Subject: Inspection ROV for filming shipwrecks

Hello,

We build underwater vehicles to order, about 20 a year, each for one diving club, museum or film-maker. We need a small tethered ROV that films wrecks at up to 150 m, mostly in cold lakes and now and then in the sea.

The pilot needs a live picture ahead that tilts 45 degrees up and down, and a view astern for backing out. Silt spoils the picture when light comes from beside the lens, so the main lights must stand at least 1 m apart and be aimed by hand before a dive. They will catch on rigging, and people will grab them: allow for 100 N on a light. The vehicle must hold still in a current of 0.3 m/s from any side without turning the camera away, and run ahead at full power for an hour and a half on one charge.

Two things are given. Our reels hold 200 m of 3.5 mm tether, one pair, for data only; crews haul on it with up to 400 N. Our scanning sonar is 80 mm across and 172 mm high. Its top 40 mm must look out all round above the vehicle, and its cable socket stands 14 mm out of the side, 9 mm above the foot. Boats share it, so it must come out without dismantling anything else.

Customers also bring instruments of their own, up to 1 kg. With or without one, a dead vehicle has to float up by itself.

On the boat it stands in a space 800 by 500 mm and 400 mm high, not counting the main lights and whatever carries them. Two people lift it, so 40 kg at most. Anyone on deck must be able to switch it dead by hand, without tools. The electronics must open on board with hand tools while the outside cables stay connected.

Regards

---

**What the water and the crew ask**

At 150 m the pressure is 15 bar. A current of 0.3 m/s presses with 0.5 × 1000 × 0.3² = 45 Pa. Side on, the vehicle shows about 0.3 m², which gives 16 N at a drag factor of 1.2. The tether shows 150 m × 3.5 mm = 0.53 m² and takes 28 N, half of it at the vehicle. So I need about 30 N sideways. The other loads are 400 N on the tether and 100 N on a light.

**Float high, batteries low**

The tether carries no power, so the batteries go on board. One hull for packs and boards looks simpler, but a pack is 342 mm long, and such a hull would lie under the vertical thruster in the middle. I give each pack its own 70 mm tube, low on each side. The electronics get a short hull at the bow. The float's middle lies 210 mm above the battery tubes, which keeps roll and pitch level without control.

The frame is two 15 mm polyethylene side plates, joined by a 12 mm deck and two saddles that sit in 3 mm grooves. Aluminium plates of 5 mm would weigh 2 × 0.15 m² × 5 mm × 1.7 kg/L = 2.6 kg in water and need 3.6 L more foam. Polyethylene weighs nothing in water.

The float is closed-cell subsea foam of 288 kg/m³. Its 14 L lift 14 × 0.71 = 10 kg.

**Four thrusters, one of them sideways**

Two thrusters at the stern, 260 mm apart, push and steer. One in a duct through the float drives up and down. Without the fourth, across the vehicle, it would have to turn its camera away to hold against a side current. The middle windows of the side plates let that jet through.

All four are alike: an 88 mm propeller driven directly, giving an estimated 36 N at 2400 rpm and 0.38 N m. That is 0.38 × 251 = 95 W from a 150 W motor. A sealed motor would need a shaft seal that holds 15 bar while it turns. I let the water in instead: the stator is coated, and the 6 mm stainless shaft runs in plastic bushes. The 36 N on a bush flange of 85 mm² is 0.4 MPa. The port stern propeller is left-handed, so the torques of the stern pair cancel.

With open nozzles, only the rule that the shorting plug is out before anyone handles the vehicle would keep fingers from the blades, and that is not enough. So each nozzle has a guard at both ends: three rings 1.2 mm thick, with gaps under 6 mm, at least 10 mm from the blades. That is the distance ISO 13857 asks for slots of up to 6 mm. The front rings are printed in one with the struts, the rear ones with the nozzle. The plug still comes out first.

Guards cost thrust. The two show 17 cm² to water that passes them at about 3.3 m/s. At a drag factor of 0.5 they take 0.5 × 1000 × 3.3² × 0.0017 × 0.5 = 5 N, which leaves 31 N.

The sideways thruster sits about 60 mm behind the centre of mass and yaws the vehicle with 31 × 0.06 = 1.9 N m. About 7 N on each stern thruster cancels that. In a side current the tether's 14 N pull 293 mm behind the sideways thruster, and 14 × 0.293 = 4.1 N m takes 16 N on each.

**Keeping 15 bar out**

Hull, caps and battery tubes are turned from 6061 and anodised. Each tube end has two radial O-rings; the hull's 3 mm cords lie in 2.4 mm of depth, a squeeze of 20%. The flat rear cap is the part to watch. Its 14 mm floor sees 1.24 × 1.5 × (69/14)² = 45 MPa, and 17 ports at 22 mm spacing leave 54% of the metal, so about 84 MPa against a yield of some 276. The 5 mm acrylic dome sees 1.5 × 63/(2 × 5) = 9.5 MPa of some 100, and buckles at about 0.365 × 3000 × (5/60.5)² = 7.5 MPa, five times the pressure.

The rear cap hangs from the deck and keeps all the cables. Four nuts free the tube, which slides off ahead with the dome and bares every board. A cap that came off with its cables would break the rule that they stay connected.

The bow camera tilts 60 degrees each way in the dome, on a small servo. A fixed camera and two lamps look astern.

**Lights a metre apart**

Lamps on the frame would stand about 0.4 m apart. Two arms of 482 mm, pivot to pivot, bring them to about 1.25 m. Each arm has three friction pivots set by hand. The two at the root are designed to hold 17 N m, over three times the arm's 5 N m in air. A snag turns the swing pivot at about 17/0.53 = 32 N, and a hardened pin in a slot ends the travel.

With the pivot on its stop, 100 N on the lamp bends the 12 mm spar with 100 × 490 = 49 N m, or 289 MPa. That is above the yield of 6061, so the spar is 7075, at 0.57 of its yield. The pin hole inside the root eye leaves 74 of its 170 mm³ of section modulus.

**Sonar, tether and instrument**

The sonar stands in a split clamp under the deck. Deck and clamp have a keyway toward the bow for its socket. Pull the plug, slacken two bolts from the bow, give it a quarter turn, and it lifts out.

Lifting ropes that are knotted on would stay in the sonar's view. The two ropes therefore end in locking snap hooks, which go round the bars over the hand slots. The crew take them off once the vehicle floats. A bar is 12 by 15 mm, so the hooks must open at least 16 mm. Ropes and hooks are kit, and the model shows the vehicle as it dives, without them.

The tether's wire grip hangs on an 8 mm clevis pin, so the plug takes no pull. At 400 N over 62 mm the pin sees 400 × 62/4/50 = 124 MPa, under the 205 at which 316 yields. An R-clip frees it without tools.

Instruments bolt to the tray between the saddles, where four 300 g lead weights sit. These weigh 1.09 kg in water, so an instrument that weighs 1 kg in water takes their place and the trim stays. With a lighter one, some of the weights stay on. Sea water adds about 0.9 kg of lift, which four more weights take up.

**Power, cables and the red plug**

Two 25.2 V packs of 13 Ah feed the bus through ideal diodes, so neither can charge the other. All four thrusters at rated load draw 4 × 5.6 = 22.4 A, and the rest 2.9 A, under the 30 A fuse. A red shorting plug at the stern comes out by hand in one and a half turns and cuts everything. It does not fit the tether's socket. Most outside cables run in printed cleats, and those to the stern pass above the jets.

**Making twenty a year**

Panels and float are routed from sheet and slab. Housings and lamp bodies are turned, and arm joints milled. Nozzles, propellers and thruster brackets are printed in PA12, since 80 nozzles a year don't justify a mould and printing makes their recesses and guards without tools. Thrusters, sonar, motors, connectors, cameras and computer parts are fitted as bought or bench-built groups.

**Order of assembly**

The stern bar goes on the deck first. Sonar clamp, thrusters, rear cap and hull hanger go under it, then the cables and cleats. The side plates and the battery rack close the frame, and the float drops in on four bolts. The arms follow, then the hull tube from the bow and the sonar. The tether's grip and the last plugs finish it. Packs are charged in their tubes with the vent open.

**Check against the brief**

- Depth 150 m: met by calculation at the rear cap and the dome; the whole is to be pressure-tested.
- Camera tilt of 45 degrees and a view astern: met, with 60 degrees each way. The live picture over 200 m of one pair is to be tested.
- Lights 1 m apart: met at 1.25 m as set. Swung fully fore or aft they come closer than 1 m, so the swing slots must end sooner; where is to be worked out.
- 100 N on a light: met in the plain spar; the stress at its pin hole is to be worked out. The pivots, which slip first, and the arm's mount are to be tested.
- Current of 0.3 m/s: with the guards on, 31 N against 30 N to port, too close to count as met. Thrust to starboard is weaker and probably falls short at 2400 rpm. The motor has 55 W in hand for more speed; whether that is enough is to be tested, with the guards on. If not, the sideways thruster must be larger. From ahead: met, 62 N against less than 30 N.
- An hour and a half at full power ahead: 26 Ah/(2 × 5.6 + 2.9 A) = 1.8 h; 1.5 h takes 21 Ah, which the packs must still give in the cold; to be tested.
- Tether, 400 N: met at the pin and at its bracket, whose legs see 200 N × 47 mm = 9.4 N m each, or about 135 MPa, and 233 if the eye slides against one leg; 6061 yields at 276. The frame behind them is to be tested.
- Sonar coming out alone: met.
- Sonar's view all round: missed. It scans from 10 mm above the float, and the lifting ropes are off by then, but the tether bracket reaches 1 mm into its view and must be made lower, and both lamp arms stand in it even as set. I ask you: may the arms hide part of the scan? If not, the arms' lift must stop lower. How low is to be worked out, and the model doesn't have that stop.
- Instrument of 1 kg, and floating up when dead: about 4 N light in fresh water, and 2 N in the sea with four more weights; to be trimmed in the tank.
- Sea water: anodised, with three anodes; corrosion is to be tested.
- Space: 712 long, 423 wide, 360 high; met.
- Mass: the first budget was 31 kg. With cables and this foam I expect about 36 kg, or 37.2 with the weights for the sea, under 40; to be weighed.
- Switching off by hand, and opening on board: met.

Weak spots still open: going astern, hanger and sideways thruster cover about a fifth of the starboard jet. If that can't hold a current from astern, the stern motors must turn faster. Compass and depth sensor share a bus, so a short in one cable silences both; each needs its own.

design.py (build123d, millimetres) builds the pieces and their assembly, and ends with product, the parts list, where each made piece names the folder of its shop programs. Its other words: bodies: what moves as one, the first standing still; joins: how the copies of a body hold; joints: a tree, each at 0 in the pose drawn; stops: copies that meet at the end of a range; cables: drawn only; order: each copy with the way it comes from, and how far; show: about six seconds of the product at work; carries: the load of its use; yearly: how many are made in a year; spec: the ratings, loads, sizes and flows of such a product; drives: what moves each axis; tools: tool points with their payload; balances: it walks, flies, swims or balances. Part 1 of 5:

FILE: design.py
"""Battery-powered observation ROV: plate frame, foam float, four flooded thrusters, camera hull, sonar and two lamp arms. Bow +y, starboard +x."""

import math
from collections import namedtuple

from build123d import *


SIDES = (-1, 1)  # port, starboard
FOOT = (Align.CENTER, Align.CENTER, Align.MIN)
HANG = (Align.CENTER, Align.CENTER, Align.MAX)
PITCH = {2: 0.4, 2.5: 0.45, 3: 0.5, 4: 0.7, 5: 0.8, 6: 1, 8: 1.25, 10: 1.5}  # ISO 261, coarse
CORE = {2: 1.6, 2.5: 2.05, 3: 2.5, 4: 3.3, 5: 4.2, 6: 5, 8: 6.8, 10: 8.5}  # tap drills
CLEAR = {2: 2.4, 2.5: 2.9, 3: 3.4, 4: 4.5, 5: 5.5, 6: 6.6, 8: 9}  # ISO 273, medium
SINK = 2.24  # head of an ISO 10642 screw, in diameters
FINE_PITCH, RELIEF, RELIEF_DEPTH, RELIEF_OVER = 1.5, 3, 2.2, 0.6  # turned threads, and their reliefs on diameter
LEAD = 0.5  # lead-in chamfer
GLUE_PLAY, PIN_TIGHT = 0.1, 0.02

# Side plates
INNER = 190  # half the width between the plates
PLATE_T = 15
OUTER = INNER + PLATE_T
PLATE_TOP = 312  # height over the skids
PLATE_STERN, PLATE_BROW, PLATE_BOW = -306, 294, 338
BOW_TOP, BOW_FOOT, SKID_END = 228, 70, 290  # where the bow edge turns
PLATE_EDGE_R, PLATE_CORNER_R, BROW_R = 3, 40, 18
HAND_Y, HAND_Z, HAND_L, HAND_H, HAND_R = (165, -193), 288, 118, 24, 9
WINDOWS = ((-225, -94, 104, 204), (-68, 68, 104, 200), (100, 218, 104, 200))  # from y, to y, from z, to z
WINDOW_R = 22
DADO, DADO_PLAY, DADO_R = 3, 0.6, 4  # grooves that house deck and saddles
BARREL_X, BARREL_D, BARREL_L = 175, 10, 12  # M6 barrel nuts
BARREL_SEAT, BARREL_BOND = BARREL_D - 0.1, BARREL_D + GLUE_PLAY  # pressed into polyethylene, bonded into aluminium
FRAME_SCREW_L, FRAME_WASHER_T, WIDE_WASHER_T, WASHER_T = 35, 1.6, 2, 1.6  # ISO 7093 M6 and M8, ISO 7089 M8
EDGE_HOLE_END = 165  # the screw holes run in to this x

# Deck and cross members
DECK_Z, DECK_T = 222, 12
DECK_TOP = DECK_Z + DECK_T
DECK_STERN, DECK_BOW = -303, 293  # behind the stern bar the deck runs on as a ledge, to the end of the side plates
DECK_SCREW_Y = (-282, -94, 94, 282)
DECK_NOTCH_Y = 264
DECK_WINDOW_Y, DECK_WINDOW = (-207, -113), (100, 54)  # drain windows
STERN_BAR_H, STERN_SCREW_Z = 50, 253
STERN_BAR_Y = DECK_STERN + DECK_T / 2
HANG_X, HANG_BARREL_Z, HANG_HOLE_DEPTH = 75, 205, 27  # screws that hang the hull from the deck
SADDLE_Y, SADDLE_FOOT, SADDLE_DIP, SADDLE_DIP_X = (-170, 180), 5, 28, 76
SADDLE_SCREW_Z = (16, 36)

# Ballast and payload
BALLAST_Z, BALLAST_X, BALLAST_LEG_W, BALLAST_FLOOR_END = 17, 72, 44, -60  # the tray between the saddles: a floor, and two legs that pass the heave jet
BALLAST_ENDS = (SADDLE_Y[0] + PLATE_T / 2, SADDLE_Y[1] - PLATE_T / 2)
BALLAST_TOP = BALLAST_Z + PLATE_T / 2
BALLAST_Y = range(-120, 21, 35)  # stations on each leg
PLATE_WEIGHT_AT = ((-250, 56), (300, 120))  # y, z of the stern and the bow station in each side plate
WEIGHT_D, WEIGHT_T, WEIGHT_BOLT_L = 50, 14, 80  # a bolt takes three weights
WEIGHT_Y, WEIGHT_STACKS = BALLAST_Y[1], (1, 1, 2, 2)  # as set, at the stern and on the tray: level, and 4 N light in fresh water
PAYLOAD_Y, PAYLOAD_HOLES = -100, 50  # four M6 on a square, between the weights of the tray, so that a payload takes their place and the pitch stays

# Cable cleats
CABLE_D, BATTERY_CABLE_D = 5, 6
CLEAT_W, CLEAT_T, CLEAT_END, CLEAT_R, CLEAT_NIP, CLEAT_PILOT = 12, 8, 5, 3, 0.3, 16
DECK_CLEAT_Y, HANGER_CLEAT_Z = (28, -80, -185), 140
DECK_CLEAT_X = {-1: (80, 80, 80), 1: (116, 116, 80)}  # the starboard cables pass outside the sway thruster's bracket
DECK_WAYS = [(x, CABLE_D) for x in (-16, -9, 9, 16)]  # each groove's place from the screw, and its cable
HANGER_WAYS = [(-10, BATTERY_CABLE_D), (9, CABLE_D), (16, CABLE_D)]

# Float
FLOAT_T, FLOAT_PLAY = 76, 0.5
FLOAT_TOP = DECK_TOP + FLOAT_T
FLOAT_X, FLOAT_BOW = INNER - FLOAT_PLAY, 292
FLOAT_STERN = DECK_STERN + DECK_T + FLOAT_PLAY
FLOAT_EDGE_R, FLOAT_CORNER_R, FLOAT_HOLLOW_R, FLOAT_STERN_R = 4, 6, 11, 26
NOTCH_X, NOTCH_Y = 67, 243
DUCT_D = 104
HEAVE_SEAT_D, HEAVE_SEAT_DEPTH, HEAVE_NOTCH = 116, 28, (9, 62, 11)  # room for the heave nozzle, and x, y, radius of that for its bracket
RECESS_X, RECESS_L, RECESS_DEPTH = 164, 120, 36  # finger room behind the hand slots
DISC_AT = [(side * 127, y) for y in (243, -236) for side in SIDES]
DISC_D, DISC_T, DISC_SUNK, DISC_SEAT_D, DISC_SEAT = 52, 8, 6, 17, 3
SLEEVE_D, SLEEVE_WALL, SLEEVE_HOLE = 12, 1.5, 12.5  # keeps the bolt from crushing the foam
SLEEVE_L = FLOAT_T - DISC_SUNK + DISC_T - DISC_SEAT  # from the insert to the bolt's washer
FLOAT_BOLT_L, DECK_INSERT_D, INSERT_FLANGE_D, INSERT_FLANGE_T, INSERT_KNURL = 90, SLEEVE_D, 22, 2, 0.1

# Sonar
SONAR_Y, SONAR_D, SONAR_TOP, SONAR_CAP_H = 170, 80, 360, 62
SONAR_FOOT, SONAR_PLUG_Z = 188, 197
SONAR_SLOT = SONAR_D + 4
KEYWAY_W, KEYWAY_END, KEYWAY_R = 20, 57, 5  # through deck and clamp: a quarter turn brings the sonar's socket under it, and the sonar lifts out
SONAR_CLAMP_T, SONAR_CLAMP_X, SONAR_CLAMP_BACK, SONAR_CLAMP_FRONT = 15, 63, -60, 68
SONAR_BOLT_X, SONAR_BOLT_SEAT, SONAR_BOLT_L, SONAR_NUT_Y, SONAR_BOLT_HOLE_END = 53, 26, 50, -15, -26
SONAR_SCREWS = [(side * x, y) for side in SIDES for x, y in ((52, -38), (24, -50))]
SLIT, EAR_W, EAR_L = 2, 22, 14  # slit of all clamps, and ears of those of the lamps

# Compass: on the web between the drain windows, far from the drives' leads
COMPASS_Y, COMPASS_SIZE, COMPASS_R, COMPASS_TAIL = sum(DECK_WINDOW_Y) / 2, (50, 28, 10), 6, 10
COMPASS_SCREWS = [(side * 17, side * 6) for side in SIDES]

# Tether bracket
HANDLE_X, HANDLE_TOP, HANDLE_BAR, HANDLE_T, HANDLE_R = 52, 321, 15, 18, 3
LEG_IN, LEG_OUT, LEG_FOOT, LEG_T = 24, 38, 240, 8
LEG_X, LEG_SCREW_Z = (LEG_IN + LEG_OUT) / 2, 248
HANDLE_BACK = DECK_STERN - LEG_T
PIN_D, PIN_L, PIN_Y, PIN_Z, PIN_HOLE = 8, 85, -303, 295, 8.2
PIN_HEAD_D, PIN_HEAD, PIN_CROSS_HOLE, PIN_END, PIN_WASHER_T = 14, 3, 2, 3.5, 2  # ISO 2341 B and ISO 8738
CLIP_WIRE, CLIP_L, CLIP_SLANT = 1.6, 36, 25
GRIP_EYE_R, GRIP_WIRE, GRIP_TIP = 7.5, 3, (-87, -336, 228)

# Stern lamps, camera and connectors
SHELF_X, SHELF_T, SHELF_R, SHELF_FRONT, SHELF_BACK = 90, 3, 4, -258, -335
SHELF_SKIRT, SHELF_FOOT, SHELF_FOOT_X = 180, 136, 40
SHELF_SCREW_X, SHELF_SCREW_Y = 58, -270
PILOT = 3.8  # for 4.8 tapping screws in polyethylene
STERN_LAMP_X, STERN_LAMP_Z, STERN_LAMP_D, STERN_LAMP_L = 74, 196, 30, 16
STERN_LAMP_THREAD, STERN_LAMP_SHANK, STERN_LED_D, STERN_LED_L, STERN_LED_TAIL = 16, 14, 22, 9, 26
STERN_CAMERA_D, STERN_CAMERA_L, STERN_LENS_D, STERN_CAMERA_SCREW_X = 38, 52, 20, 15
SOCKET_AT = ((-8, 152), (35, 170))  # x, z of the on-off plug and the tether's plug, with 27 of finger room between them
SOCKET_THREAD, SOCKET_SHANK, BOOT_D, BOOT_TIP_D, BOOT_L = 12, 14, 10.5, 7, 22

# Wet-mate connectors: no plug fits a socket of another kind
Connector = namedtuple("Connector", "thread flats sleeve_d sleeve_l tail contacts contact_d")
ON_OFF = Connector(thread=16, flats=19, sleeve_d=21, sleeve_l=22, tail=0, contacts=2, contact_d=2)
DATA = Connector(thread=12, flats=17, sleeve_d=17, sleeve_l=22, tail=12, contacts=4, contact_d=1)
POWER = Connector(thread=20, flats=22, sleeve_d=25, sleeve_l=22, tail=10, contacts=2, contact_d=3)
LIGHT = Connector(thread=14, flats=17, sleeve_d=19, sleeve_l=16, tail=6, contacts=2, contact_d=1.5)
SCAN = Connector(thread=10, flats=14, sleeve_d=17, sleeve_l=22, tail=6, contacts=4, contact_d=1)
SOCKET_COLLAR, COUPLING_L, CONTACT_L = 5, 9, 6  # the sleeves' threads have four starts, and free a plug in one and a half turns
DRY_PINS, DRY_PIN_X, LEAD_PLUG = (2, 2.6), 2.5, (10, 6, 18)  # unlike pins on the dry end of a bulkhead socket key the plug of the inner leads

# Thruster: z runs with the flow from the rim of the rotor, y points to the pad
PROP_D, PROP_PITCH, BLADES, BLADE_Z, BLADE_EDGE_R = 88, 84, 3, 20, 0.5
BLADE_SECTIONS = ((18, 28, 4.4), (27, 35, 3.6), (36, 44, 2.8), (45, 52, 2.2))  # radius, chord, thickness
HUB_D, HUB_END, TAIL_TIP = 44, 36, 58
NOZZLE_BORE, NOZZLE_D, NOZZLE_FRONT, NOZZLE_BACK, NOZZLE_EXIT_D = 90, 112, -14, 44, 97
STRUT_END, STRUT_W, STRUT_LUG, STRUT_FRONT, STRUT_SCREW_SEAT, STRUT_PLAY = 49, 4, 9, -10, 53, 0.3
GUARD_RADII, GUARD_T, GUARD_DEPTH, GUARD_RIBS = (27.5, 33.7, 40), 1.2, 5, 7  # rings at both ends keep fingers out: gaps under 6, at least 10 from the blades
PAD_Y, PAD_Z, PAD_W, PAD_SCREWS = 60, 14, 28, 16
BRACKET_L, BRACKET_W, BRACKET_T, BRACKET_BOLTS = 68, 30, 8, 52
FLANGE_D, FLANGE_T, SPIGOT_D = 36, 6, 14
STATOR_D, STATOR_BORE, STATOR_FROM, STATOR_TO, STATOR_TEETH = 32, 12, 6, 24, 9
TUBE_END, BUSH_D, BUSH_L, BUSH_FLANGE = 26, 8, 8, 1
ROTOR_D, ROTOR_FROM, ROTOR_PLATE, ROTOR_END, AIR_GAP, MAGNETS = 39, 2, 28, 33, 0.5, 12
SHAFT_D, SHAFT_PLAY, SHAFT_TIGHT, SHAFT_FROM, SHAFT_HEAD_D, SHAFT_HEAD = 6, 0.04, 0.03, -21, 9, 1.5
BUSH_LEAD = 0.3
END_PLAY, COLLAR_D, COLLAR_L, SHAFT_GROOVE_D, SHAFT_GROOVE = 0.2, 12, 8, 5, 4
COLLAR_Z = STRUT_FRONT - BUSH_FLANGE - END_PLAY - COLLAR_L / 2
NOSE_TIP, NOSE_SEAT, MOTOR_SCREW_X, LEAD_Y, LEAD_HOLE = -42, -20, 12.5, 13, 6
THRUSTER_Z = DECK_Z - BRACKET_T - PAD_Y
SURGE_X, SURGE_Y, HEAVE_Z = 130, -262, 226
SWAY_X, SWAY_Y = 60, -10  # amidships, between the heave jet and the starboard surge jet
HEAVE_BOLT_Y, HEAVE_EAR_W, HEAVE_EAR_END, HEAVE_FOOT_T = 80, 16, 92, 12

# Electronics hull
HULL_Z, HULL_D, HULL_BORE, HULL_FROM, HULL_TO = 108, 150, 138, 104, 258
HULL_FLANGE_D, HULL_FLANGE_T, HULL_SPIGOT, SPIGOT_PLAY = 176, 12, 18, 0.2
HULL_CORD, HULL_GROOVE_D, HULL_GROOVE_W, HULL_GROOVES = 3, 133.2, 4, (3, 9.5)
SEAL_LEAD, SEAL_LEAD_ANGLE = 2.5, 20
CAP_POCKET_D, CAP_FLOOR = 120, 2
PORTS = {  # x, z from the hull's axis; plain holes for M10 fittings, each with its nut inside
    "sonar": (-33, 35), "stern camera": (-11, 35), "compass": (11, 35), "tether": (33, 35),
    "port lamp": (-44, 16), "port stern lamp": (-22, 16), "depth": (0, 16), "starboard stern lamp": (22, 16), "starboard lamp": (44, 16),
    "port surge": (-44, -16), "heave": (-22, -16), "vent": (0, -16), "sway": (22, -16), "starboard surge": (44, -16),
    "port battery": (-22, -38), "on-off": (0, -38), "starboard battery": (22, -38),
}
PORT_THREAD, PORT_HOLE, PORT_FLATS, PORT_NUT_T, GLAND_HEAD, GLAND_SHANK, GLAND_BORE = 10, 10.2, 16, 5, 16, 20, 6.3
JACK_THREAD, HULL_JACK_PCD = 4, 145  # two screws in a cap's flange bear on the end of its tube and draw the O-rings
ANODE_D, ANODE_T, ANODE_THREAD, HULL_ANODE_R, LID_ANODE_R = 24, 6, 7.5, 64, 24
ROD_PCD, ROD_L = 162, 185
RING_BORE = 116
DOME_R, DOME_WALL, DOME_FLANGE_D, DOME_FLANGE_T, DOME_CENTRE = 63, 5, 146, 9.5, 2
DOME_SEAL_D, DOME_GROOVE_DEPTH = 130, 2.4
DOME_RING_T, DOME_RING_BORE, DOME_PCD, DOME_SCREWS = 14, 128, 162, 6
HANGER_R, HANGER_PLAY = 95, 0.6
CAP_FACE = HULL_FROM - HULL_FLANGE_T
HANGER_Y = (CAP_FACE - PLATE_T / 2, HULL_TO - PLATE_T / 2)  # the rear cap hangs from behind its flange, so that its O-rings lie bare when the tube is off
CAP_HANGER_IN, CAP_HANGER_FOOT, CAP_HANGER_KNEE, CAP_SCREW_ANGLE = 70, -33, 72, 15
KEY_NOTCH_W, KEY_NOTCH_DEPTH = 12, 14  # a key reaches the bolts of the sonar's clamp from the bow
DOME_Y = HULL_TO + HULL_FLANGE_T
TILT_Y = DOME_Y + DOME_CENTRE

# Inside the hull, z from its axis
BRIDGE_L, BRIDGE_W, BRIDGE_T, BRIDGE_BOLT_X, BRIDGE_SCREW_X = 84, 28, 12, 33, 11
BRIDGE_Y = HULL_FROM + CAP_FLOOR
TRAY_W, TRAY_T, TRAY_R, TRAY_FROM, TRAY_TO, TRAY_LIP, TRAY_SCREW_Y = 100, 2, 2, 120, 237, 24, 128
TRAY_Z = BRIDGE_T / 2 + TRAY_T
TRAY_LEAD_Y, TRAY_LEAD_HOLE, LIP_SCREW_X, LIP_SCREW_Z = 225, 6, 14, -8
BOARD_W, BOARD_L, BOARD_T, BOARD_Y, BOARD_HOLES = 100, 70, 1.6, 181, (49, 58)  # holes as on a Raspberry Pi
POSTS = (6, 16, 22)  # standoffs above the tray, from the lowest
POWER_POST = 20
CONTROL_Z = TRAY_Z + POSTS[0]
COMPUTER_Z = CONTROL_Z + BOARD_T + POSTS[1]
MODEM_Z = COMPUTER_Z + BOARD_T + POSTS[2]
POWER_Z = TRAY_Z - TRAY_T - POWER_POST
ESC_X, ESC_Y, ESC_SIZE = (-38, -11, 11, 38), 180, (18, 40, 8)
ESC_POWER_X, ESC_SIGNAL_X = (-37, -10, 10, 37), (-44, -16, 16, 44)
BATTERY_PLUG_X, ON_OFF_PLUG_X = 13, 0  # aft edge of the power board
BATTERY_PEG_Y, BATTERY_PEG_D = -26.35, 3  # the peg of each Mega-Fit socket
LAMP_PLUG_X, STERN_LAMP_PLUG_X, SONAR_PLUG_X, DEPTH_PLUG_X, COMPASS_PLUG_X = 44, 34, -14, 0, 15  # aft edge of the control board
SERVO_PLUG_X, LEAK_PLUG_X = -34, 34  # its fore edge
LINK_PLUG_AT, MODEM_FEED_AT = (-43, -8), (42, -11)  # its upright sockets for the computer, and for the modem's 12 V
MODULE_W, COMPUTER_L, MODEM_L = 56, 85, 65
JACK_X, JACK_SIZE, NETWORK_PLUG, NETWORK_PLUG_IN = (-19, -1, 18), (15, 18, 12), (11.7, 8, 26), 10  # two USB sockets and the RJ45, and its plug
LATCH_T, LATCH_ROOT, LATCH_BARB, LATCH_Z = 0.8, 2, (4, 0.6, 2), 7  # the plug's tongue, and its barb
HEADER_X, HEADER_PITCH, HEADER_PINS, HEADER_BASE, HEADER_PIN, HEADER_PLUG_PINS, HEADER_PLUG_H = -24.5, 2.54, 20, 2.5, (0.64, 6), 5, 14
CONTACT_GRIP = 0.04  # the springs of the header's plug stand so far into each pin
MODEM_SOCKET, MODEM_VIDEO_X, MODEM_TETHER_X, MODEM_NETWORK_X = (10, 9, 7), 0, 13, -2
FRAME_D, FRAME_T, FRAME_BOSS, FRAME_WINDOW, FRAME_NOTCH_W = 115, 6, 2, (13, 32), 58
CHEEK_T, CHEEK_H, SERVO_X, BUSH_CHEEK_X = 5, 24, -34, 25
SERVO_L, SERVO_W, SERVO_AXIS, SERVO_UP, SERVO_DOWN, SERVO_EARS, SERVO_EAR_T, SERVO_HOLES = 29, 13, 7, 8, 21, 40, 2, 35
SPLINE_D, SPLINE_FROM, SPLINE_TO = 5.8, 9.5, 13
HORN_D, HORN_FROM, HORN_TO, HORN_ARM, HORN_TIP_D, HORN_T, HORN_PLAY = 8.4, 9.8, 13.8, 10, 4, 1.5, 0.4
CRADLE_IN, CRADLE_OUT, CRADLE_HUB, CRADLE_BACK, CRADLE_WALL, CRADLE_H = 18.5, 23, 23.5, -16, 3, 34
CAMERA_W, CAMERA_HOLES, CAMERA_SEAT = 32, 28, -9  # 32 mm board camera with an M12 lens
TRUNNION_D, TRUNNION_L, TRUNNION_THREAD, TILT_BUSH_D, TILT_RANGE = 4, 8, 5, 5.5, 60
DRYER_Z = -34
PROBE_SIZE, PROBE_Z = (14, 6, 3), -64  # the leak probe sits on the rear cap's rim, under the glands, where water gathers first
PROBE_Y = HULL_FROM + HULL_SPIGOT + PROBE_SIZE[2] / 2

# Battery tubes
BATTERY_X, BATTERY_Z, BATTERY_D, BATTERY_BORE, BATTERY_FROM, BATTERY_L = 134, 62, 70, 58, -205, 446
LID_SEAT_D, LID_SEAT_L = 59, 29  # bored in each end of the drawn tube
LID_MOUTH_D, LID_MOUTH_L = 60.6, 12  # wider than the O-rings, so that they pass the screw holes uncut
LID_D, LID_T, LID_SPIGOT, LID_SCREW_Z, LID_SCREW_ANGLE, LID_POCKET_D, LID_POCKET = 78, 8, 28, 7, 45, 30, 22
LID_JACK_PCD = 66
LID_CORD, LID_GROOVE_D, LID_GROOVE_W, LID_GROOVES = 2.5, 55, 3.4, (15.5, 21)
CELL_D, CELL_L, LAYERS, GUARD_L, PACK_SLEEVE = 18.6, 66, 5, 12, 0.4  # 18650 cells, seven a layer
PACK_D = 3 * CELL_D + 2 * PACK_SLEEVE
PAD_D, PAD_BORE, PAD_T = 54, 34, 8
PAD_GAP, PAD_CORNER = 12, 1  # each pad is open at the top, so that the cells' gas reaches the relief valve
PACK_HANDLE_L, PACK_HANDLE_WALL, PACK_HANDLE_MOUTH, PACK_HANDLE_HOLE = 36, 2.5, 38, 20  # a finger hooks under its lip, and the pack's leads lie coiled in it
STRAP_T, STRAP_R, STRAP_GAP, STRAP_FOOT, STRAP_SCREW = 1.5, 1.5, 0.8, 54, 46.5

# Lamp arms
ARM_Y, ARM_Z = 246, 205  # the lift pivot on the side plate
LIFT, SWING, AIM = (3, 13), (45, 45), (27, 12)  # as set: port, starboard
ROLL = 10  # the head eye is turned so far on its spar
LIFT_RANGE, SWING_RANGE, AIM_RANGE = 25, 70, 50  # each way from square
Pivot = namedtuple("Pivot", "boss_r washer_d stop_r pin_d pin_l pin_depth slot_depth")
ROOT = Pivot(boss_r=25, washer_d=30, stop_r=18.5, pin_d=6, pin_l=18, pin_depth=12, slot_depth=5)  # lift and swing: 6 kN of clamp hold 17 N m, three times the arm in air, and yield to a knock
HEAD = Pivot(boss_r=19, washer_d=24, stop_r=14.5, pin_d=4, pin_l=14, pin_depth=9, slot_depth=4)  # aim: 1 kN holds 2.5 N m
PIVOT_HOLE, STOP_PLAY, FRICTION_T = 8.2, 0.4, 2
SPRING_T, CONICAL_T = 0.9, 2
MOUNT_T, MOUNT_EAR_R, MOUNT_WELL = 10, 8, 26  # the well in the side plate keeps polyethylene out of the pivot's clamp
MOUNT_SCREWS = [(side * 16, z) for z in (-24, -60) for side in SIDES]
KNUCKLE_REACH, KNUCKLE_TOP, KNUCKLE_FOOT = 26, 34, -16
EYE_T, EYE_TAIL, EYE_TAIL_W, EYE_SOCKET = 20, 42, 22, 18
SPAR_PIN_X, SPAR_PIN_D, SPAR_PIN_WALL = 29, 4, 0.8  # a spring pin through each eye and the spar takes twist and pull
SPAR_D, SOCKET_PLAY, ARM_L = 12, 0.1, 482  # pivot to pivot
BLOCK_FROM, BLOCK_L, BLOCK_W, BLOCK_H, BLOCK_R, BLOCK_CABLE_Y = 43, 130, 62, 74, 4, 11
TAPE_T, TAPE_W, TAPE_SLANT, BLOCK_TAPES = 0.5, 17, 20, (23, 61, 80, 107)
NET_AT, NET_STEP, NET_D, NET_L, NET_BORE, NET_EDGE_R = 229, 8, 35, 26, 9, 6
TIE_W, TIE_T, TIE_TAIL = 3.6, 1.1, 45
CUFF_D, CUFF_L, CUFF_EDGE_R, CUFF_TAPE_W, CUFF_TAPES = 40, 120, 4, 30, (27, 62, 99)
CUFF_FROM = ARM_L - EYE_TAIL - 1 - CUFF_L
LAMP_OFFSET, CLAMP_T, CLAMP_WALL, CLAMP_LUG = 50, 26, 7, 17

# Lamp: z along the beam from the middle of its clamp
LAMP_D, LAMP_FRONT, LAMP_BACK = 44, 15, -88
LAMP_THREAD, LAMP_NOSE, LAMP_BORE = 40, 14, 24
LAMP_SEAT_D, LAMP_SEAT_L, LAMP_RING_BORE, LAMP_CORD = 25, 10, 21.5, 2  # the bulkhead seals in this bore
BULKHEAD_D, BULKHEAD_T, BULKHEAD_SPIGOT, BULKHEAD_GROOVE_Z, BULKHEAD_GROOVE_D = 37.6, 5, 9, 4, 21.8
BULKHEAD_PIN_D, BULKHEAD_PIN_L, BULKHEAD_PIN_WALL, BULKHEAD_PIN_Y, BULKHEAD_PIN_DEPTH = 3, 10, 0.6, 16, 6  # keeps it from turning with the cap
LAMP_FACE, LED_Z, PEDESTAL_D = LAMP_FRONT + 12, LAMP_FRONT + 20, 24  # the LED stands clear of the bezel, inside the reflector
GLASS_GROOVE_Z, GLASS_GROOVE_D, LAMP_GROOVE_W = LAMP_FACE + 2.5, 21, 2.7  # the window seals on the pedestal's flank
LED_WEB, LED_D, LED_SCREW_X, LED_THREAD, LED_WIRE_Y, LED_WIRE_HOLE, LED_NOTCH_W = 20, 22, 7, 6, 7, 4, 8
GLASS_D, GLASS_BORE, GLASS_CENTRE, GLASS_FLANGE_D, GLASS_FLANGE_T, GLASS_LEAD = 32, PEDESTAL_D + SPIGOT_PLAY, 10, 37, 3, 0.8
BEZEL_D, BEZEL_GAP, BEZEL_LIP, BEZEL_MOUTH = 46, 0.5, 2.5, 33  # it seats on the reflector alone, with a gap over the window's flange
TAIL_LIP, TAIL_MOUTH, TAIL_GAP, DRIVER_L = 4, 29, 0.6, 30
CONE_D, CONE_L, CONE_FOOT_D, CONE_T, CONE_CURVE = 108, 58, 52, 1.5, 130
LAMP_TAIL = LAMP_BACK - LAMP_NOSE
TOP_W, TOP_H, TOP_L, TOP_R, TOP_TAPES = 58, 42, 86, 6, (14, 38, 64)  # the float on each lamp
TOP_FROM = -CLAMP_T / 2 - 2


def rounded(*corners):
    """A face through corners (x, y, radius), given anticlockwise."""
    with BuildSketch() as outline:
        Polygon(*[corner[:2] for corner in corners], align=None)
        for x, y, radius in corners:
            if radius:
                fillet(outline.vertices().sort_by_distance((x, y, 0))[0], radius)
    return outline.sketch


def both_sides(*corners):
    """The corners of the +x half, from the bottom up, and then their mirror images."""
    return [*corners, *[(-x, y, radius) for x, y, radius in reversed(corners)]]


def belt(*circles):
    """The face inside a taut band round circles (x, y, radius), given anticlockwise."""
    spans = []
    for (x0, y0, r0), (x1, y1, r1) in zip(circles, [*circles[1:], circles[0]]):
        out = math.atan2(y1 - y0, x1 - x0) - math.acos((r0 - r1) / math.hypot(x1 - x0, y1 - y0))
        normal = Vector(math.cos(out), math.sin(out))
        spans.append((Vector(x0, y0) + normal * r0, Vector(x1, y1) + normal * r1))
    with BuildSketch() as face:
        with BuildLine():
            for (start, end), (after, _) in zip(spans, [*spans[1:], spans[0]]):
                Line(start, end)
                TangentArc(end, after, tangent=end - start)
        make_face()
    return face.sketch


def half_section(*points):
    """The face that is revolved about z, through points (radius, z)."""
    with BuildSketch(Plane.XZ) as section:
        Polygon(*points, align=None)
    return section.sketch


def stop_slot(pivot, swing):
    """The arc slot in which a stop pin swings so many degrees each way from -x."""
    half = swing - math.degrees(STOP_PLAY / 2 / pivot.stop_r)
    with BuildSketch() as slot:
        with BuildLine(mode=Mode.PRIVATE) as path:
            CenterArc((0, 0), pivot.stop_r, 180 - half, 2 * half)
        SlotArc(path.line.edge(), pivot.pin_d + STOP_PLAY)
    return slot.sketch


def polar(radius, angle):
    return radius * math.cos(math.radians(angle)), radius * math.sin(math.radians(angle))


def facing(origin, z, x=None):
    """The place at origin whose z, and x if given, point as said."""
    return Plane(origin, x_dir=x, z_dir=z).location


def drilled(d, depth):
    Cylinder(d / 2, depth, align=HANG, mode=Mode.SUBTRACT)


def tapped(d, depth):
    """A blind thread, drilled three pitches deeper."""
    drilled(d, depth)
    drilled(CORE[d], depth + 3 * PITCH[d])


def countersunk(d, depth):
    CounterSinkHole(CLEAR[d] / 2, SINK * d / 2, depth, 90)


def seal_grooves(starts, root_d, width, outside_d):
    for z in starts:
        revolve(half_section((root_d / 2, z), (outside_d / 2, z), (outside_d / 2, z + width), (root_d / 2, z + width)), mode=Mode.SUBTRACT)


# ---- Frame


def plate_outline():
    with BuildSketch() as outline:
        add(rounded((PLATE_STERN, 0, PLATE_CORNER_R), (SKID_END, 0, PLATE_CORNER_R), (PLATE_BOW, BOW_FOOT, PLATE_CORNER_R),
                    (PLATE_BOW, BOW_TOP, PLATE_CORNER_R), (PLATE_BROW, PLATE_TOP, BROW_R), (PLATE_STERN, PLATE_TOP, PLATE_CORNER_R)))
        with Locations(*[(y, HAND_Z) for y in HAND_Y]):
            RectangleRounded(HAND_L, HAND_H, HAND_R, mode=Mode.SUBTRACT)
        for y0, y1, z0, z1 in WINDOWS:
            with Locations(((y0 + y1) / 2, (z0 + z1) / 2)):
                RectangleRounded(y1 - y0, z1 - z0, WINDOW_R, mode=Mode.SUBTRACT)
    return outline.sketch


PLATE_DADOS = [  # from y, to y, from z, to z
    (PLATE_STERN - 2 * DADO_R, PLATE_BOW + 2 * DADO_R, DECK_Z - DADO_PLAY / 2, DECK_TOP + DADO_PLAY / 2),
    *[(y - (PLATE_T + DADO_PLAY) / 2, y + (PLATE_T + DADO_PLAY) / 2, -2 * DADO_R, BATTERY_Z + DADO_R) for y in SADDLE_Y],
]
PLATE_SCREWS = [*[(y, DECK_Z + DECK_T / 2) for y in DECK_SCREW_Y], (STERN_BAR_Y, STERN_SCREW_Z), *[(y, z) for y in SADDLE_Y for z in SADDLE_SCREW_Z]]
PLATE_MOUNT_SCREWS = [(ARM_Y + y, ARM_Z + z) for y, z in MOUNT_SCREWS]


def dado_outline(y0, y1, z0, z1):
    return rounded((y0, z0, DADO_R), (y1, z0, DADO_R), (y1, z1, DADO_R), (y0, z1, DADO_R))


def make_port_plate():
    """Lies on its outer face, bow toward +x."""
    with BuildPart() as plate:
        extrude(plate_outline(), PLATE_T)
        fillet(plate.edges().filter_by(Plane.XY), PLATE_EDGE_R)
        with BuildSketch(Plane.XY.offset(PLATE_T)):
            add([dado_outline(*dado) for dado in PLATE_DADOS])
        extrude(amount=-DADO, mode=Mode.SUBTRACT)
        with Locations((ARM_Y, ARM_Z)):
            Hole(MOUNT_WELL / 2)
        with Locations(*PLATE_SCREWS, *PLATE_MOUNT_SCREWS):
            Hole(CLEAR[6] / 2)
        with Locations(*PLATE_WEIGHT_AT):
            Hole(CLEAR[8] / 2)
    return plate.part


def make_starboard_plate():
    with BuildPart() as plate:
        add(mirror(make_port_plate(), Plane.XY, mode=Mode.PRIVATE))
    return plate.part


def barrel_seats(places, thickness, d=BARREL_SEAT):
    """Each nut is pushed in, keyed by its slot, to the floor of its seat, or flush with a panel as thick as it is long."""
    with Locations(*[(x, y, thickness) for x, y in places]):
        drilled(d, (thickness + BARREL_L) / 2)


def barrel_joints(places, end, thickness, seat=BARREL_SEAT):
    """Holes for M6 screws that enter a panel at x = -end and x = end, and for their barrel nuts."""
    barrel_seats([(side * BARREL_X, y) for side in SIDES for y in places], thickness, seat)
    with Locations(*[facing((side * end, y, thickness / 2), (side, 0, 0)) for side in SIDES for y in places]):
        drilled(CLEAR[6], end - EDGE_HOLE_END)


def heave_seat():
    x, y, radius = HEAVE_NOTCH
    return belt((0, 0, HEAVE_SEAT_D / 2), (x, y, radius), (-x, y, radius))


def sonar_opening(d):
    """A round opening with a keyway toward the bow."""
    with BuildSketch() as opening:
        Circle(d / 2)
        RectangleRounded(KEYWAY_W, KEYWAY_END, KEYWAY_R, align=(Align.CENTER, Align.MIN))
    return opening.sketch


def deck_outline():
    with BuildSketch() as outline:
        add(rounded(*both_sides((INNER + DADO, PLATE_STERN, 0), (INNER + DADO, DECK_BOW, 0), (NOTCH_X, DECK_BOW, FLOAT_CORNER_R), (NOTCH_X, DECK_NOTCH_Y, FLOAT_HOLLOW_R))))
        add(heave_seat(), mode=Mode.SUBTRACT)
        with Locations((0, SONAR_Y)):
            add(sonar_opening(SONAR_SLOT), mode=Mode.SUBTRACT)
        with Locations(*[(0, y) for y in DECK_WINDOW_Y]):
            RectangleRounded(*DECK_WINDOW, WINDOW_R, mode=Mode.SUBTRACT)
    return outline.sketch


DECK_HANG_SCREWS = [(side * HANG_X, y) for y in HANGER_Y for side in SIDES]
HEAVE_BOLTS = [(side * BRACKET_BOLTS / 2, HEAVE_BOLT_Y) for side in SIDES]
DECK_THRUSTER_SCREWS = [*[(side * SURGE_X + k * BRACKET_BOLTS / 2, SURGE_Y - PAD_Z) for side in SIDES for k in SIDES], *[(SWAY_X + PAD_Z, SWAY_Y + k * BRACKET_BOLTS / 2) for k in SIDES], *HEAVE_BOLTS]
DECK_SONAR_SCREWS = [(x, SONAR_Y + y) for x, y in SONAR_SCREWS]
DECK_COMPASS_SCREWS = [(x, COMPASS_Y + y) for x, y in COMPASS_SCREWS]
DECK_CLEAT_AT = [(side * x, y) for side in SIDES for x, y in zip(DECK_CLEAT_X[side], DECK_CLEAT_Y)]


def make_deck():
    with BuildPart() as deck:
        extrude(deck_outline(), DECK_T)
        fillet(deck.edges().group_by(Axis.Z)[-1].sort_by(Axis.Y)[0], PLATE_EDGE_R)
        barrel_joints(DECK_SCREW_Y, INNER + DADO, DECK_T)
        with Locations(*[(x, y, DECK_T) for x, y in DECK_HANG_SCREWS]):
            countersunk(6, DECK_T)
        with Locations(*[(x, y, DECK_T) for x, y in DECK_THRUSTER_SCREWS + DECK_SONAR_SCREWS]):
            countersunk(5, DECK_T)
        with Locations(*DISC_AT):
            Hole((DECK_INSERT_D - INSERT_KNURL) / 2)
        with Locations(*[(side * SHELF_SCREW_X, SHELF_SCREW_Y) for side in SIDES], *DECK_CLEAT_AT, *DECK_COMPASS_SCREWS):
            Hole(PILOT / 2)
        with Locations(*[(side * SHELF_SCREW_X, STERN_BAR_Y) for side in SIDES]):
            Hole(CLEAR[5] / 2)
    return deck.part


STERN_BAR_THREAD = 12


def make_stern_bar():
    """Lies on its outer face."""
    with BuildPart() as bar:
        Box(2 * INNER, STERN_BAR_H, DECK_T, align=(Align.CENTER, Align.MIN, Align.MIN))
        barrel_joints([STERN_SCREW_Z - DECK_TOP], INNER, DECK_T, BARREL_BOND)
        with Locations(*[(side * LEG_X, LEG_SCREW_Z - DECK_TOP, DECK_T) for side in SIDES]):
            countersunk(6, DECK_T)
        with Locations(*[facing((side * SHELF_SCREW_X, 0, DECK_T / 2), (0, -1, 0)) for side in SIDES]):
            tapped(5, STERN_BAR_THREAD)
    return bar.part


STRAP_SCREW_X = [side * BATTERY_X + k * STRAP_SCREW for side in SIDES for k in SIDES]
STRAP_PILOT = 18
SADDLE_TRAY_SCREWS = [(side * BALLAST_X, BALLAST_Z) for side in SIDES]


def saddle_outline():
    with BuildSketch() as outline:
        add(rounded(*both_sides((INNER + DADO, SADDLE_FOOT, 0), (INNER + DADO, BATTERY_Z, 0), (SADDLE_DIP_X, BATTERY_Z, FLOAT_CORNER_R), (SADDLE_DIP_X, SADDLE_DIP, WINDOW_R))))
        with Locations(*[(side * BATTERY_X, BATTERY_Z) for side in SIDES]):
            Circle(BATTERY_D / 2, mode=Mode.SUBTRACT)
    return outline.sketch


def make_saddle():
    with BuildPart() as saddle:
        extrude(saddle_outline(), PLATE_T)
        barrel_joints(SADDLE_SCREW_Z, INNER + DADO, PLATE_T)
        with Locations(*[facing((x, BATTERY_Z, PLATE_T / 2), (0, 1, 0)) for x in STRAP_SCREW_X]):
            drilled(PILOT, STRAP_PILOT)
        with Locations(*SADDLE_TRAY_SCREWS):
            Hole(CLEAR[6] / 2)
    return saddle.part


BALLAST_END_HOLES = [facing((side * BALLAST_X, y, PLATE_T / 2), (0, end, 0)) for end, y in zip(SIDES, BALLAST_ENDS) for side in SIDES]
BALLAST_BARRELS = [(side * BALLAST_X, y - end * (INNER - BARREL_X)) for end, y in zip(SIDES, BALLAST_ENDS) for side in SIDES]
BALLAST_STATIONS = [(side * BALLAST_X, y) for y in BALLAST_Y for side in SIDES]
PAYLOAD_SCREWS = [(i * PAYLOAD_HOLES / 2, PAYLOAD_Y + k * PAYLOAD_HOLES / 2) for i in SIDES for k in SIDES]


def ballast_outline():
    (aft, fore), outer, inner = BALLAST_ENDS, BALLAST_X + BALLAST_LEG_W / 2, BALLAST_X - BALLAST_LEG_W / 2
    return rounded(*both_sides((outer, aft, 0), (outer, fore, 0), (inner, fore, 0), (inner, BALLAST_FLOOR_END, WINDOW_R)))


def make_ballast_tray():
    with BuildPart() as tray:
        extrude(ballast_outline(), PLATE_T)
        barrel_seats(BALLAST_BARRELS, PLATE_T)
        with Locations(*BALLAST_END_HOLES):
            drilled(CLEAR[6], INNER - EDGE_HOLE_END)
        with Locations(*BALLAST_STATIONS):
            Hole(CLEAR[8] / 2)
        with Locations(*PAYLOAD_SCREWS):
            Hole(CLEAR[6] / 2)
    return tray.part


ROD_AT = [polar(ROD_PCD / 2, 45 + 90 * k) for k in range(4)]
HULL_SCREW_AT = [polar(ROD_PCD / 2, 90 + side * 90 + k * CAP_SCREW_ANGLE) for side in SIDES for k in SIDES]  # these hold the rear cap to its hangers
HANGER_BARRELS = [(side * HANG_X, HANG_BARREL_Z - HULL_Z) for side in SIDES]
HANGER_TOP_HOLES = [facing((side * HANG_X, DECK_Z - HULL_Z, PLATE_T / 2), (0, 1, 0)) for side in SIDES]
HANGER_SIDE_HOLES = [facing((side * HANGER_R, HANGER_CLEAT_Z - HULL_Z, PLATE_T / 2), (side, 0, 0)) for side in SIDES]
HANGER_LEAD = 1


def hanger_outline():
    with BuildSketch() as outline:
        Circle(HANGER_R)
        Rectangle(2 * HANGER_R, DECK_Z - HULL_Z, align=(Align.CENTER, Align.MIN))
        with Locations(*[(side * SONAR_BOLT_X, DECK_Z - HULL_Z) for side in SIDES]):
            SlotOverall(2 * KEY_NOTCH_DEPTH, KEY_NOTCH_W, rotation=90, mode=Mode.SUBTRACT)
        Circle((HULL_D + HANGER_PLAY) / 2, mode=Mode.SUBTRACT)
    return outline.sketch


def make_hull_hanger():
    """Its fore face is on top."""
    seat = (HULL_D + HANGER_PLAY) / 2
    with BuildPart() as hanger:
        extrude(hanger_outline(), PLATE_T)
        with Locations((0, 0, PLATE_T)):
            CounterSinkHole(seat, seat + HANGER_LEAD, PLATE_T, 90)
        barrel_seats(HANGER_BARRELS, PLATE_T)
        with Locations(*HANGER_TOP_HOLES):
            drilled(CLEAR[6], HANG_HOLE_DEPTH)
        with Locations(*HANGER_SIDE_HOLES):
            drilled(PILOT, CLEAT_PILOT)
        with Locations(*ROD_AT):
            Hole(CLEAR[5] / 2)
    return hanger.part


def cap_hanger_outline():
    top, inner = DECK_Z - HULL_Z, 2 * HANG_X - HANGER_R
    return rounded((CAP_HANGER_IN, CAP_HANGER_FOOT, 8), (HANGER_R, CAP_HANGER_FOOT, 8), (HANGER_R, top, 0), (inner, top, 0),
                   (inner, CAP_HANGER_KNEE + CAP_HANGER_IN - inner, 8), (CAP_HANGER_IN, CAP_HANGER_KNEE, 12))


def make_cap_hanger():
    """The starboard one, drawn round the hull's axis; turned over, it serves to port."""
    with BuildPart() as hanger:
        extrude(cap_hanger_outline(), PLATE_T)
        barrel_seats(HANGER_BARRELS[1:], PLATE_T)
        with Locations(HANGER_TOP_HOLES[1]):
            drilled(CLEAR[6], HANG_HOLE_DEPTH)
        with Locations(HANGER_SIDE_HOLES[1]):
            drilled(PILOT, CLEAT_PILOT)
        with Locations(*HULL_SCREW_AT[:2]):
            Hole(CLEAR[5] / 2)
    return hanger.part


def make_cleat(ways):
    """Its foot is at z = 0; each groove is a little shallower than its cable is thick."""
    left, right = ways[0][0] - CLEAT_END, ways[-1][0] + CLEAT_END
    with BuildPart() as cleat:
        with BuildSketch(Plane.XZ):
            add(rounded((left, 0, 0), (right, 0, 0), (right, CLEAT_T, CLEAT_R), (left, CLEAT_T, CLEAT_R)))
            for x, d in ways:
                with Locations((x, d / 2 - CLEAT_NIP)):
                    Circle(d / 2, mode=Mode.SUBTRACT)
                    Rectangle(d, d, align=(Align.CENTER, Align.MAX), mode=Mode.SUBTRACT)
        extrude(amount=CLEAT_W / 2, both=True)
        Hole(CLEAR[5] / 2)
    return cleat.part


def make_deck_cleat():
    return make_cleat(DECK_WAYS)


def make_hanger_cleat():
    return make_cleat(HANGER_WAYS)


# ---- Float


def float_outline(recessed):
    """The plan of the float under, or through, the finger recesses."""
    recesses = [corner for y in sorted(HAND_Y) for corner in (
        (FLOAT_X, y - RECESS_L / 2, FLOAT_CORNER_R), (RECESS_X, y - RECESS_L / 2, FLOAT_HOLLOW_R),
        (RECESS_X, y + RECESS_L / 2, FLOAT_HOLLOW_R), (FLOAT_X, y + RECESS_L / 2, FLOAT_CORNER_R))]
    with BuildSketch() as outline:
        add(rounded(*both_sides((FLOAT_X, FLOAT_STERN, FLOAT_CORNER_R), *(recesses if recessed else []), (FLOAT_X, FLOAT_BOW, FLOAT_CORNER_R),
                                (NOTCH_X, FLOAT_BOW, FLOAT_CORNER_R), (NOTCH_X, NOTCH_Y, FLOAT_HOLLOW_R),
                                (SONAR_SLOT / 2, NOTCH_Y, FLOAT_CORNER_R), (SONAR_SLOT / 2, SONAR_Y, 0))))
        with Locations((0, SONAR_Y)):
            Circle(SONAR_SLOT / 2, mode=Mode.SUBTRACT)
        Circle(DUCT_D / 2, mode=Mode.SUBTRACT)
    return outline.sketch

def make_float():
    with BuildPart() as block:
        extrude(float_outline(True), FLOAT_T)
        fillet(block.edges().group_by(Axis.Z)[-1], FLOAT_EDGE_R)
        extrude(float_outline(False), FLOAT_T - RECESS_DEPTH)
        with BuildSketch(Plane.YZ):
            with Locations((FLOAT_STERN + FLOAT_STERN_R, FLOAT_T - FLOAT_STERN_R)):
                Rectangle(2 * FLOAT_STERN_R, 2 * FLOAT_STERN_R, align=(Align.MAX, Align.MIN))
                Circle(FLOAT_STERN_R, mode=Mode.SUBTRACT)
        extrude(amount=INNER, both=True, mode=Mode.SUBTRACT)
        with Locations(*[(x, y, FLOAT_T) for x, y in DISC_AT]):
            CounterBoreHole(SLEEVE_HOLE / 2, DISC_D / 2 + FLOAT_PLAY, DISC_SUNK)
        extrude(heave_seat(), HEAVE_SEAT_DEPTH, dir=(0, 0, 1), mode=Mode.SUBTRACT)
    return block.part


def make_deck_disc():
    with BuildPart() as disc:
        Cylinder(DISC_D / 2, DISC_T, align=FOOT)
        chamfer(disc.edges().sort_by(Axis.Z)[-1], 1.5)
        with Locations((0, 0, DISC_T)):
            CounterBoreHole(SLEEVE_HOLE / 2, DISC_SEAT_D / 2, DISC_SEAT)
    return disc.part


def make_float_sleeve():
    with BuildPart() as sleeve:
        Cylinder(SLEEVE_D / 2, SLEEVE_L, align=FOOT)
        Hole(SLEEVE_D / 2 - SLEEVE_WALL)
    return sleeve.part


# ---- Sonar


SONAR_NUT_AT = [(side * SONAR_BOLT_X, SONAR_NUT_Y) for side in SIDES]
SONAR_NUT_HOLES, SONAR_BOLT_SEATS = ([facing((side * SONAR_BOLT_X, y, SONAR_CLAMP_T / 2), (0, 1, 0)) for side in SIDES] for y in (-SLIT / 2, SONAR_BOLT_SEAT))


def sonar_clamp_outline():
    with BuildSketch() as outline:
        add(rounded(*both_sides((36, SONAR_CLAMP_BACK, 10), (SONAR_CLAMP_X, -44, 10), (SONAR_CLAMP_X, -SLIT / 2, 2))))
        Circle(SONAR_D / 2, mode=Mode.SUBTRACT)
    return outline.sketch


def make_sonar_clamp():
    """The aft half, which stays on the deck."""
    with BuildPart() as clamp:
        extrude(sonar_clamp_outline(), SONAR_CLAMP_T)
        barrel_seats(SONAR_NUT_AT, SONAR_CLAMP_T)
        with Locations(*SONAR_NUT_HOLES):
            drilled(CLEAR[6], -SLIT / 2 - SONAR_BOLT_HOLE_END)
        with Locations(*SONAR_SCREWS):
            Hole(2.5)
    return clamp.part


def sonar_yoke_outline():
    flank = SONAR_BOLT_X - 11  # room for the bolt's washer
    with BuildSketch() as outline:
        add(rounded(*both_sides((SONAR_CLAMP_X, SLIT / 2, 2), (SONAR_CLAMP_X, SONAR_BOLT_SEAT, 2), (flank, SONAR_BOLT_SEAT, 4.5), (flank, 44, 10), (24, SONAR_CLAMP_FRONT, 10))))
        add(sonar_opening(SONAR_D), mode=Mode.SUBTRACT)
    return outline.sketch


def make_sonar_yoke():
    """The fore half of the clamp. Its bolts are only slackened to free the sonar."""
    with BuildPart() as yoke:
        extrude(sonar_yoke_outline(), SONAR_CLAMP_T)
        with Locations(*SONAR_BOLT_SEATS):
            drilled(CLEAR[6], SONAR_BOLT_SEAT)
    return yoke.part


SONAR_BODY_L = SONAR_TOP - SONAR_CAP_H - SONAR_FOOT
SONAR_SOCKET = facing((-SONAR_D / 2, 0, SONAR_PLUG_Z - SONAR_FOOT), (-1, 0, 0), (0, 1, 0))


def make_sonar_body():
    socket = make_socket(SCAN, SCAN.flats - 1, SOCKET_COLLAR)
    with BuildPart() as body:
        Cylinder(SONAR_D / 2, SONAR_BODY_L, align=FOOT)
        chamfer(body.edges().sort_by(Axis.Z)[0], 1)
        with Locations(SONAR_SOCKET):
            add(socket)
        with Locations((0, 0, SONAR_BODY_L)):
            drilled(8.1, 15)
    return body.part


def make_sonar_cap():
    with BuildPart() as cap:
        Cylinder(SONAR_D / 2, SONAR_CAP_H, align=FOOT)
        fillet(cap.edges().sort_by(Axis.Z)[-1], 5)
        Cylinder(SONAR_D / 2 - 4, SONAR_CAP_H - 5, align=FOOT, mode=Mode.SUBTRACT)
    return cap.part


def make_sonar_transducer():
    with BuildPart() as head:
        Cylinder(4, 15, align=HANG)
        Cylinder(4, 22, align=FOOT)
        with Locations((0, 0, 22)):
            Box(60, 14, 26, align=FOOT)
    return head.part


# ---- Stern


def make_compass():
    """Potted; it hangs under z = 0, and its cable leaves toward +x."""
    length, width, height = COMPASS_SIZE
    with BuildPart() as compass:
        with BuildSketch():
            RectangleRounded(length, width, COMPASS_R)
        extrude(amount=-height)
        fillet(compass.edges().group_by(Axis.Z)[0], 1)
        with Locations(facing((length / 2, 0, -height / 2), (1, 0, 0))):
            Cone(3.8, 3, COMPASS_TAIL, align=FOOT)
        with Locations(*COMPASS_SCREWS):
            Hole(CLEAR[5] / 2)
    return compass.part


def tether_bracket_outline():
    under = HANDLE_TOP - HANDLE_BAR
    return rounded(*both_sides((LEG_IN, under, 3.5), (LEG_IN, LEG_FOOT, 4), (LEG_OUT, LEG_FOOT, 4), (LEG_OUT, under, 3.5), (HANDLE_X, under, 5), (HANDLE_X, HANDLE_TOP, 7)))


def make_tether_bracket():
    """Its aft face is up, at z = 0; y is the height over the skids."""
    with BuildPart() as bracket:
        extrude(tether_bracket_outline(), -HANDLE_T)
        fillet(bracket.edges().group_by(Axis.Z)[-1], HANDLE_R)
        with Locations((0, DECK_TOP + STERN_BAR_H, -LEG_T)):
            Box(2 * HANDLE_X, STERN_BAR_H, HANDLE_T, align=(Align.CENTER, Align.MAX, Align.MAX), mode=Mode.SUBTRACT)  # sits on the stern bar
        with Locations(*[(side * LEG_X, LEG_SCREW_Z) for side in SIDES]):
            Hole(3)
        with Locations(facing((0, PIN_Z, HANDLE_BACK - PIN_Y), (1, 0, 0))):
            Hole(PIN_HOLE / 2)
    return bracket.part


def make_clevis_pin():
    with BuildPart() as pin:
        Cylinder(PIN_D / 2, PIN_L, align=HANG)
        Cylinder(PIN_HEAD_D / 2, PIN_HEAD, align=FOOT)
        ends = pin.edges().filter_by(GeomType.CIRCLE).sort_by(Axis.Z)
        chamfer([ends[0], ends[-1]], 1)
        with Locations(Location((0, 0, PIN_END - PIN_L), (0, 90, 0))):
            Hole(PIN_CROSS_HOLE / 2)
    return pin.part


def make_r_clip():
    """The straight leg lies along x, and the bent one rides on the pin."""
    grip, loop, bend, y = (PIN_D + CLIP_WIRE) / 2 + 0.05, 2.4 * CLIP_WIRE, 2 * CLIP_WIRE, 3.2 * CLIP_WIRE
    x = math.sqrt((grip + bend) ** 2 - y**2)
    back = -x - math.sqrt((bend + loop) ** 2 - (y - loop) ** 2)
    tip, f, g = CLIP_L + back - loop - CLIP_WIRE / 2, loop / (loop + bend), grip / (grip + bend)
    with BuildPart() as clip:
        with BuildLine() as wire:
            run = Line((tip, 0), (back, 0))
            for end in ((back - f * (x + back), loop + f * (y - loop)), (-g * x, g * y), (g * x, g * y), (x + 0.77 * bend, y - 0.64 * bend)):
                run = TangentArc(run @ 1, end, tangent=run % 1)
        with BuildSketch(Plane.YZ.offset(tip)):
            Circle(CLIP_WIRE / 2)
        sweep(path=wire.line)
    return clip.part


GRIP_EYE = Vector(0, PIN_Y, PIN_Z) + Vector(0, *polar(GRIP_EYE_R - GRIP_WIRE / 2 - PIN_D / 2, 200))
GRIP_NECK = GRIP_EYE + Vector(0, *polar(GRIP_EYE_R + GRIP_WIRE / 3, 200))
GRIP_WAY = (Vector(GRIP_TIP) - GRIP_NECK).normalized()
GRIP_MOUTH = 22  # the tether leaves the mesh so far from the eye
GRIP_SIDE = (Vector(0, -1, 0) + GRIP_WAY * GRIP_WAY.Y).normalized()


def make_tether_grip():
    length = (Vector(GRIP_TIP) - GRIP_NECK).length
    with BuildPart() as grip:
        with Locations(Rot(0, 90, 0)):
            Torus(GRIP_EYE_R, GRIP_WIRE / 2)
        with Locations(facing(GRIP_NECK - GRIP_EYE, GRIP_WAY)):
            Cone(GRIP_WIRE / 2 - 0.2, 5, GRIP_MOUTH / 2, align=FOOT)
        with Locations(facing(GRIP_NECK - GRIP_EYE + GRIP_WAY * GRIP_MOUTH / 2, GRIP_WAY)):
            Cone(5, 3, length - GRIP_MOUTH / 2, align=FOOT)
        with Locations(facing(GRIP_NECK - GRIP_EYE + GRIP_WAY * (GRIP_MOUTH - 4), GRIP_WAY, GRIP_SIDE)):
            Cylinder(1.9, length, align=FOOT, mode=Mode.SUBTRACT)
            Box(8, 3.7, 14, align=(Align.MIN, Align.CENTER, Align.MIN), mode=Mode.SUBTRACT)
    return grip.part


def bent_section(length, drop, t, radius):
    """A sheet with its top at z = 0 that runs along +y from a flange which hangs down at y = 0."""
    with BuildSketch(Plane.YZ) as section:
        add(rounded((0, -drop, 0), (t, -drop, 0), (t, -t, radius), (length, -t, 0), (length, 0, 0), (0, 0, radius + t)))
    return section.sketch


SHELF_HOLES = [  # x, height, diameter in the flange
    *[(side * STERN_LAMP_X, STERN_LAMP_Z, STERN_LAMP_THREAD + 0.5) for side in SIDES], (0, STERN_LAMP_Z, STERN_LENS_D + 1),
    *[(side * STERN_CAMERA_SCREW_X, STERN_LAMP_Z, CLEAR[3]) for side in SIDES], *[(x, z, SOCKET_THREAD + 0.5) for x, z in SOCKET_AT],
]
SHELF_SCREWS = [(side * SHELF_SCREW_X, y) for y in (STERN_BAR_Y, SHELF_SCREW_Y) for side in SIDES]
SHELF_CORNERS = [(SHELF_FOOT_X, SHELF_FOOT, 10), (SHELF_FOOT_X + 16, SHELF_SKIRT, 6), (SHELF_X, SHELF_SKIRT, 10)]


def make_stern_bracket():
    with BuildPart() as bracket:
        extrude(bent_section(SHELF_FRONT - SHELF_BACK, DECK_Z - SHELF_FOOT, SHELF_T, SHELF_R), SHELF_X, both=True)
        with BuildSketch(Plane.XZ):
            with Locations((0, -DECK_Z)):
                add(rounded(*both_sides(*SHELF_CORNERS, (SHELF_X, DECK_TOP, 0))))
                for x, z, d in SHELF_HOLES:
                    with Locations((x, z)):
                        Circle(d / 2, mode=Mode.SUBTRACT)
        extrude(amount=2 * SHELF_X, both=True, mode=Mode.INTERSECT)
        with Locations(*[(x, y - SHELF_BACK) for x, y in SHELF_SCREWS]):
            drilled(CLEAR[5], SHELF_T)
    return bracket.part


def make_stern_lamp_body():
    head, shank = STERN_LAMP_D / 2, STERN_LAMP_THREAD / 2
    with BuildPart() as body:
        revolve(half_section((0, -STERN_LAMP_SHANK), (shank - 1, -STERN_LAMP_SHANK), (shank, 1 - STERN_LAMP_SHANK), (shank, 0),
                             (head, 0), (head, STERN_LAMP_L - 1), (head - 1, STERN_LAMP_L), (0, STERN_LAMP_L)))
        seal_grooves([-RELIEF], STERN_LAMP_THREAD - RELIEF_DEPTH, RELIEF, STERN_LAMP_THREAD)  # thread relief
        with Locations((0, 0, STERN_LAMP_L)):
            CounterBoreHole(LEAD_HOLE / 2, STERN_LED_D / 2, STERN_LED_L)
    return body.part


def make_stern_led():
    with BuildPart() as led:
        Cylinder(STERN_LED_D / 2 - 0.05, STERN_LED_L + 1, align=FOOT)
        fillet(led.edges().sort_by(Axis.Z)[-1], 1)
        Cylinder(LEAD_HOLE / 2 - 0.05, STERN_LED_TAIL, align=HANG)  # moulded sleeve of its cable
    return led.part


def make_stern_camera():
    with BuildPart() as camera:
        Cylinder(STERN_CAMERA_D / 2, STERN_CAMERA_L, align=HANG)
        chamfer(camera.edges().sort_by(Axis.Z)[0], 4)
        Cylinder(STERN_LENS_D / 2, SHELF_T + 3, align=FOOT)
        with Locations((0, 0, SHELF_T + 3)):
            drilled(STERN_LENS_D - 4, 1)
        with Locations(*[(side * STERN_CAMERA_SCREW_X, 0) for side in SIDES]):
            drilled(3, 7)
    return camera.part


def make_socket(kind, shank_d, shank_l, boot=0):
    """A wet-mate socket. One that stands in open water has its cable moulded on, in a boot that passes its hole and its nut."""
    with BuildPart() as socket:
        with BuildSketch():
            RegularPolygon(kind.flats / 2, 6, major_radius=False)
        extrude(amount=SOCKET_COLLAR)
        Cylinder(kind.thread / 2, SOCKET_COLLAR + COUPLING_L, align=FOOT)
        Cylinder(shank_d / 2, shank_l, align=HANG)
        if boot:
            with Locations((0, 0, -shank_l)):
                Cone(BOOT_TIP_D / 2, BOOT_D / 2, boot, align=HANG)
        with Locations((0, 0, SOCKET_COLLAR + COUPLING_L)):
            with PolarLocations(kind.thread / 4, kind.contacts):
                drilled(kind.contact_d + 0.1, CONTACT_L)
    return socket.part
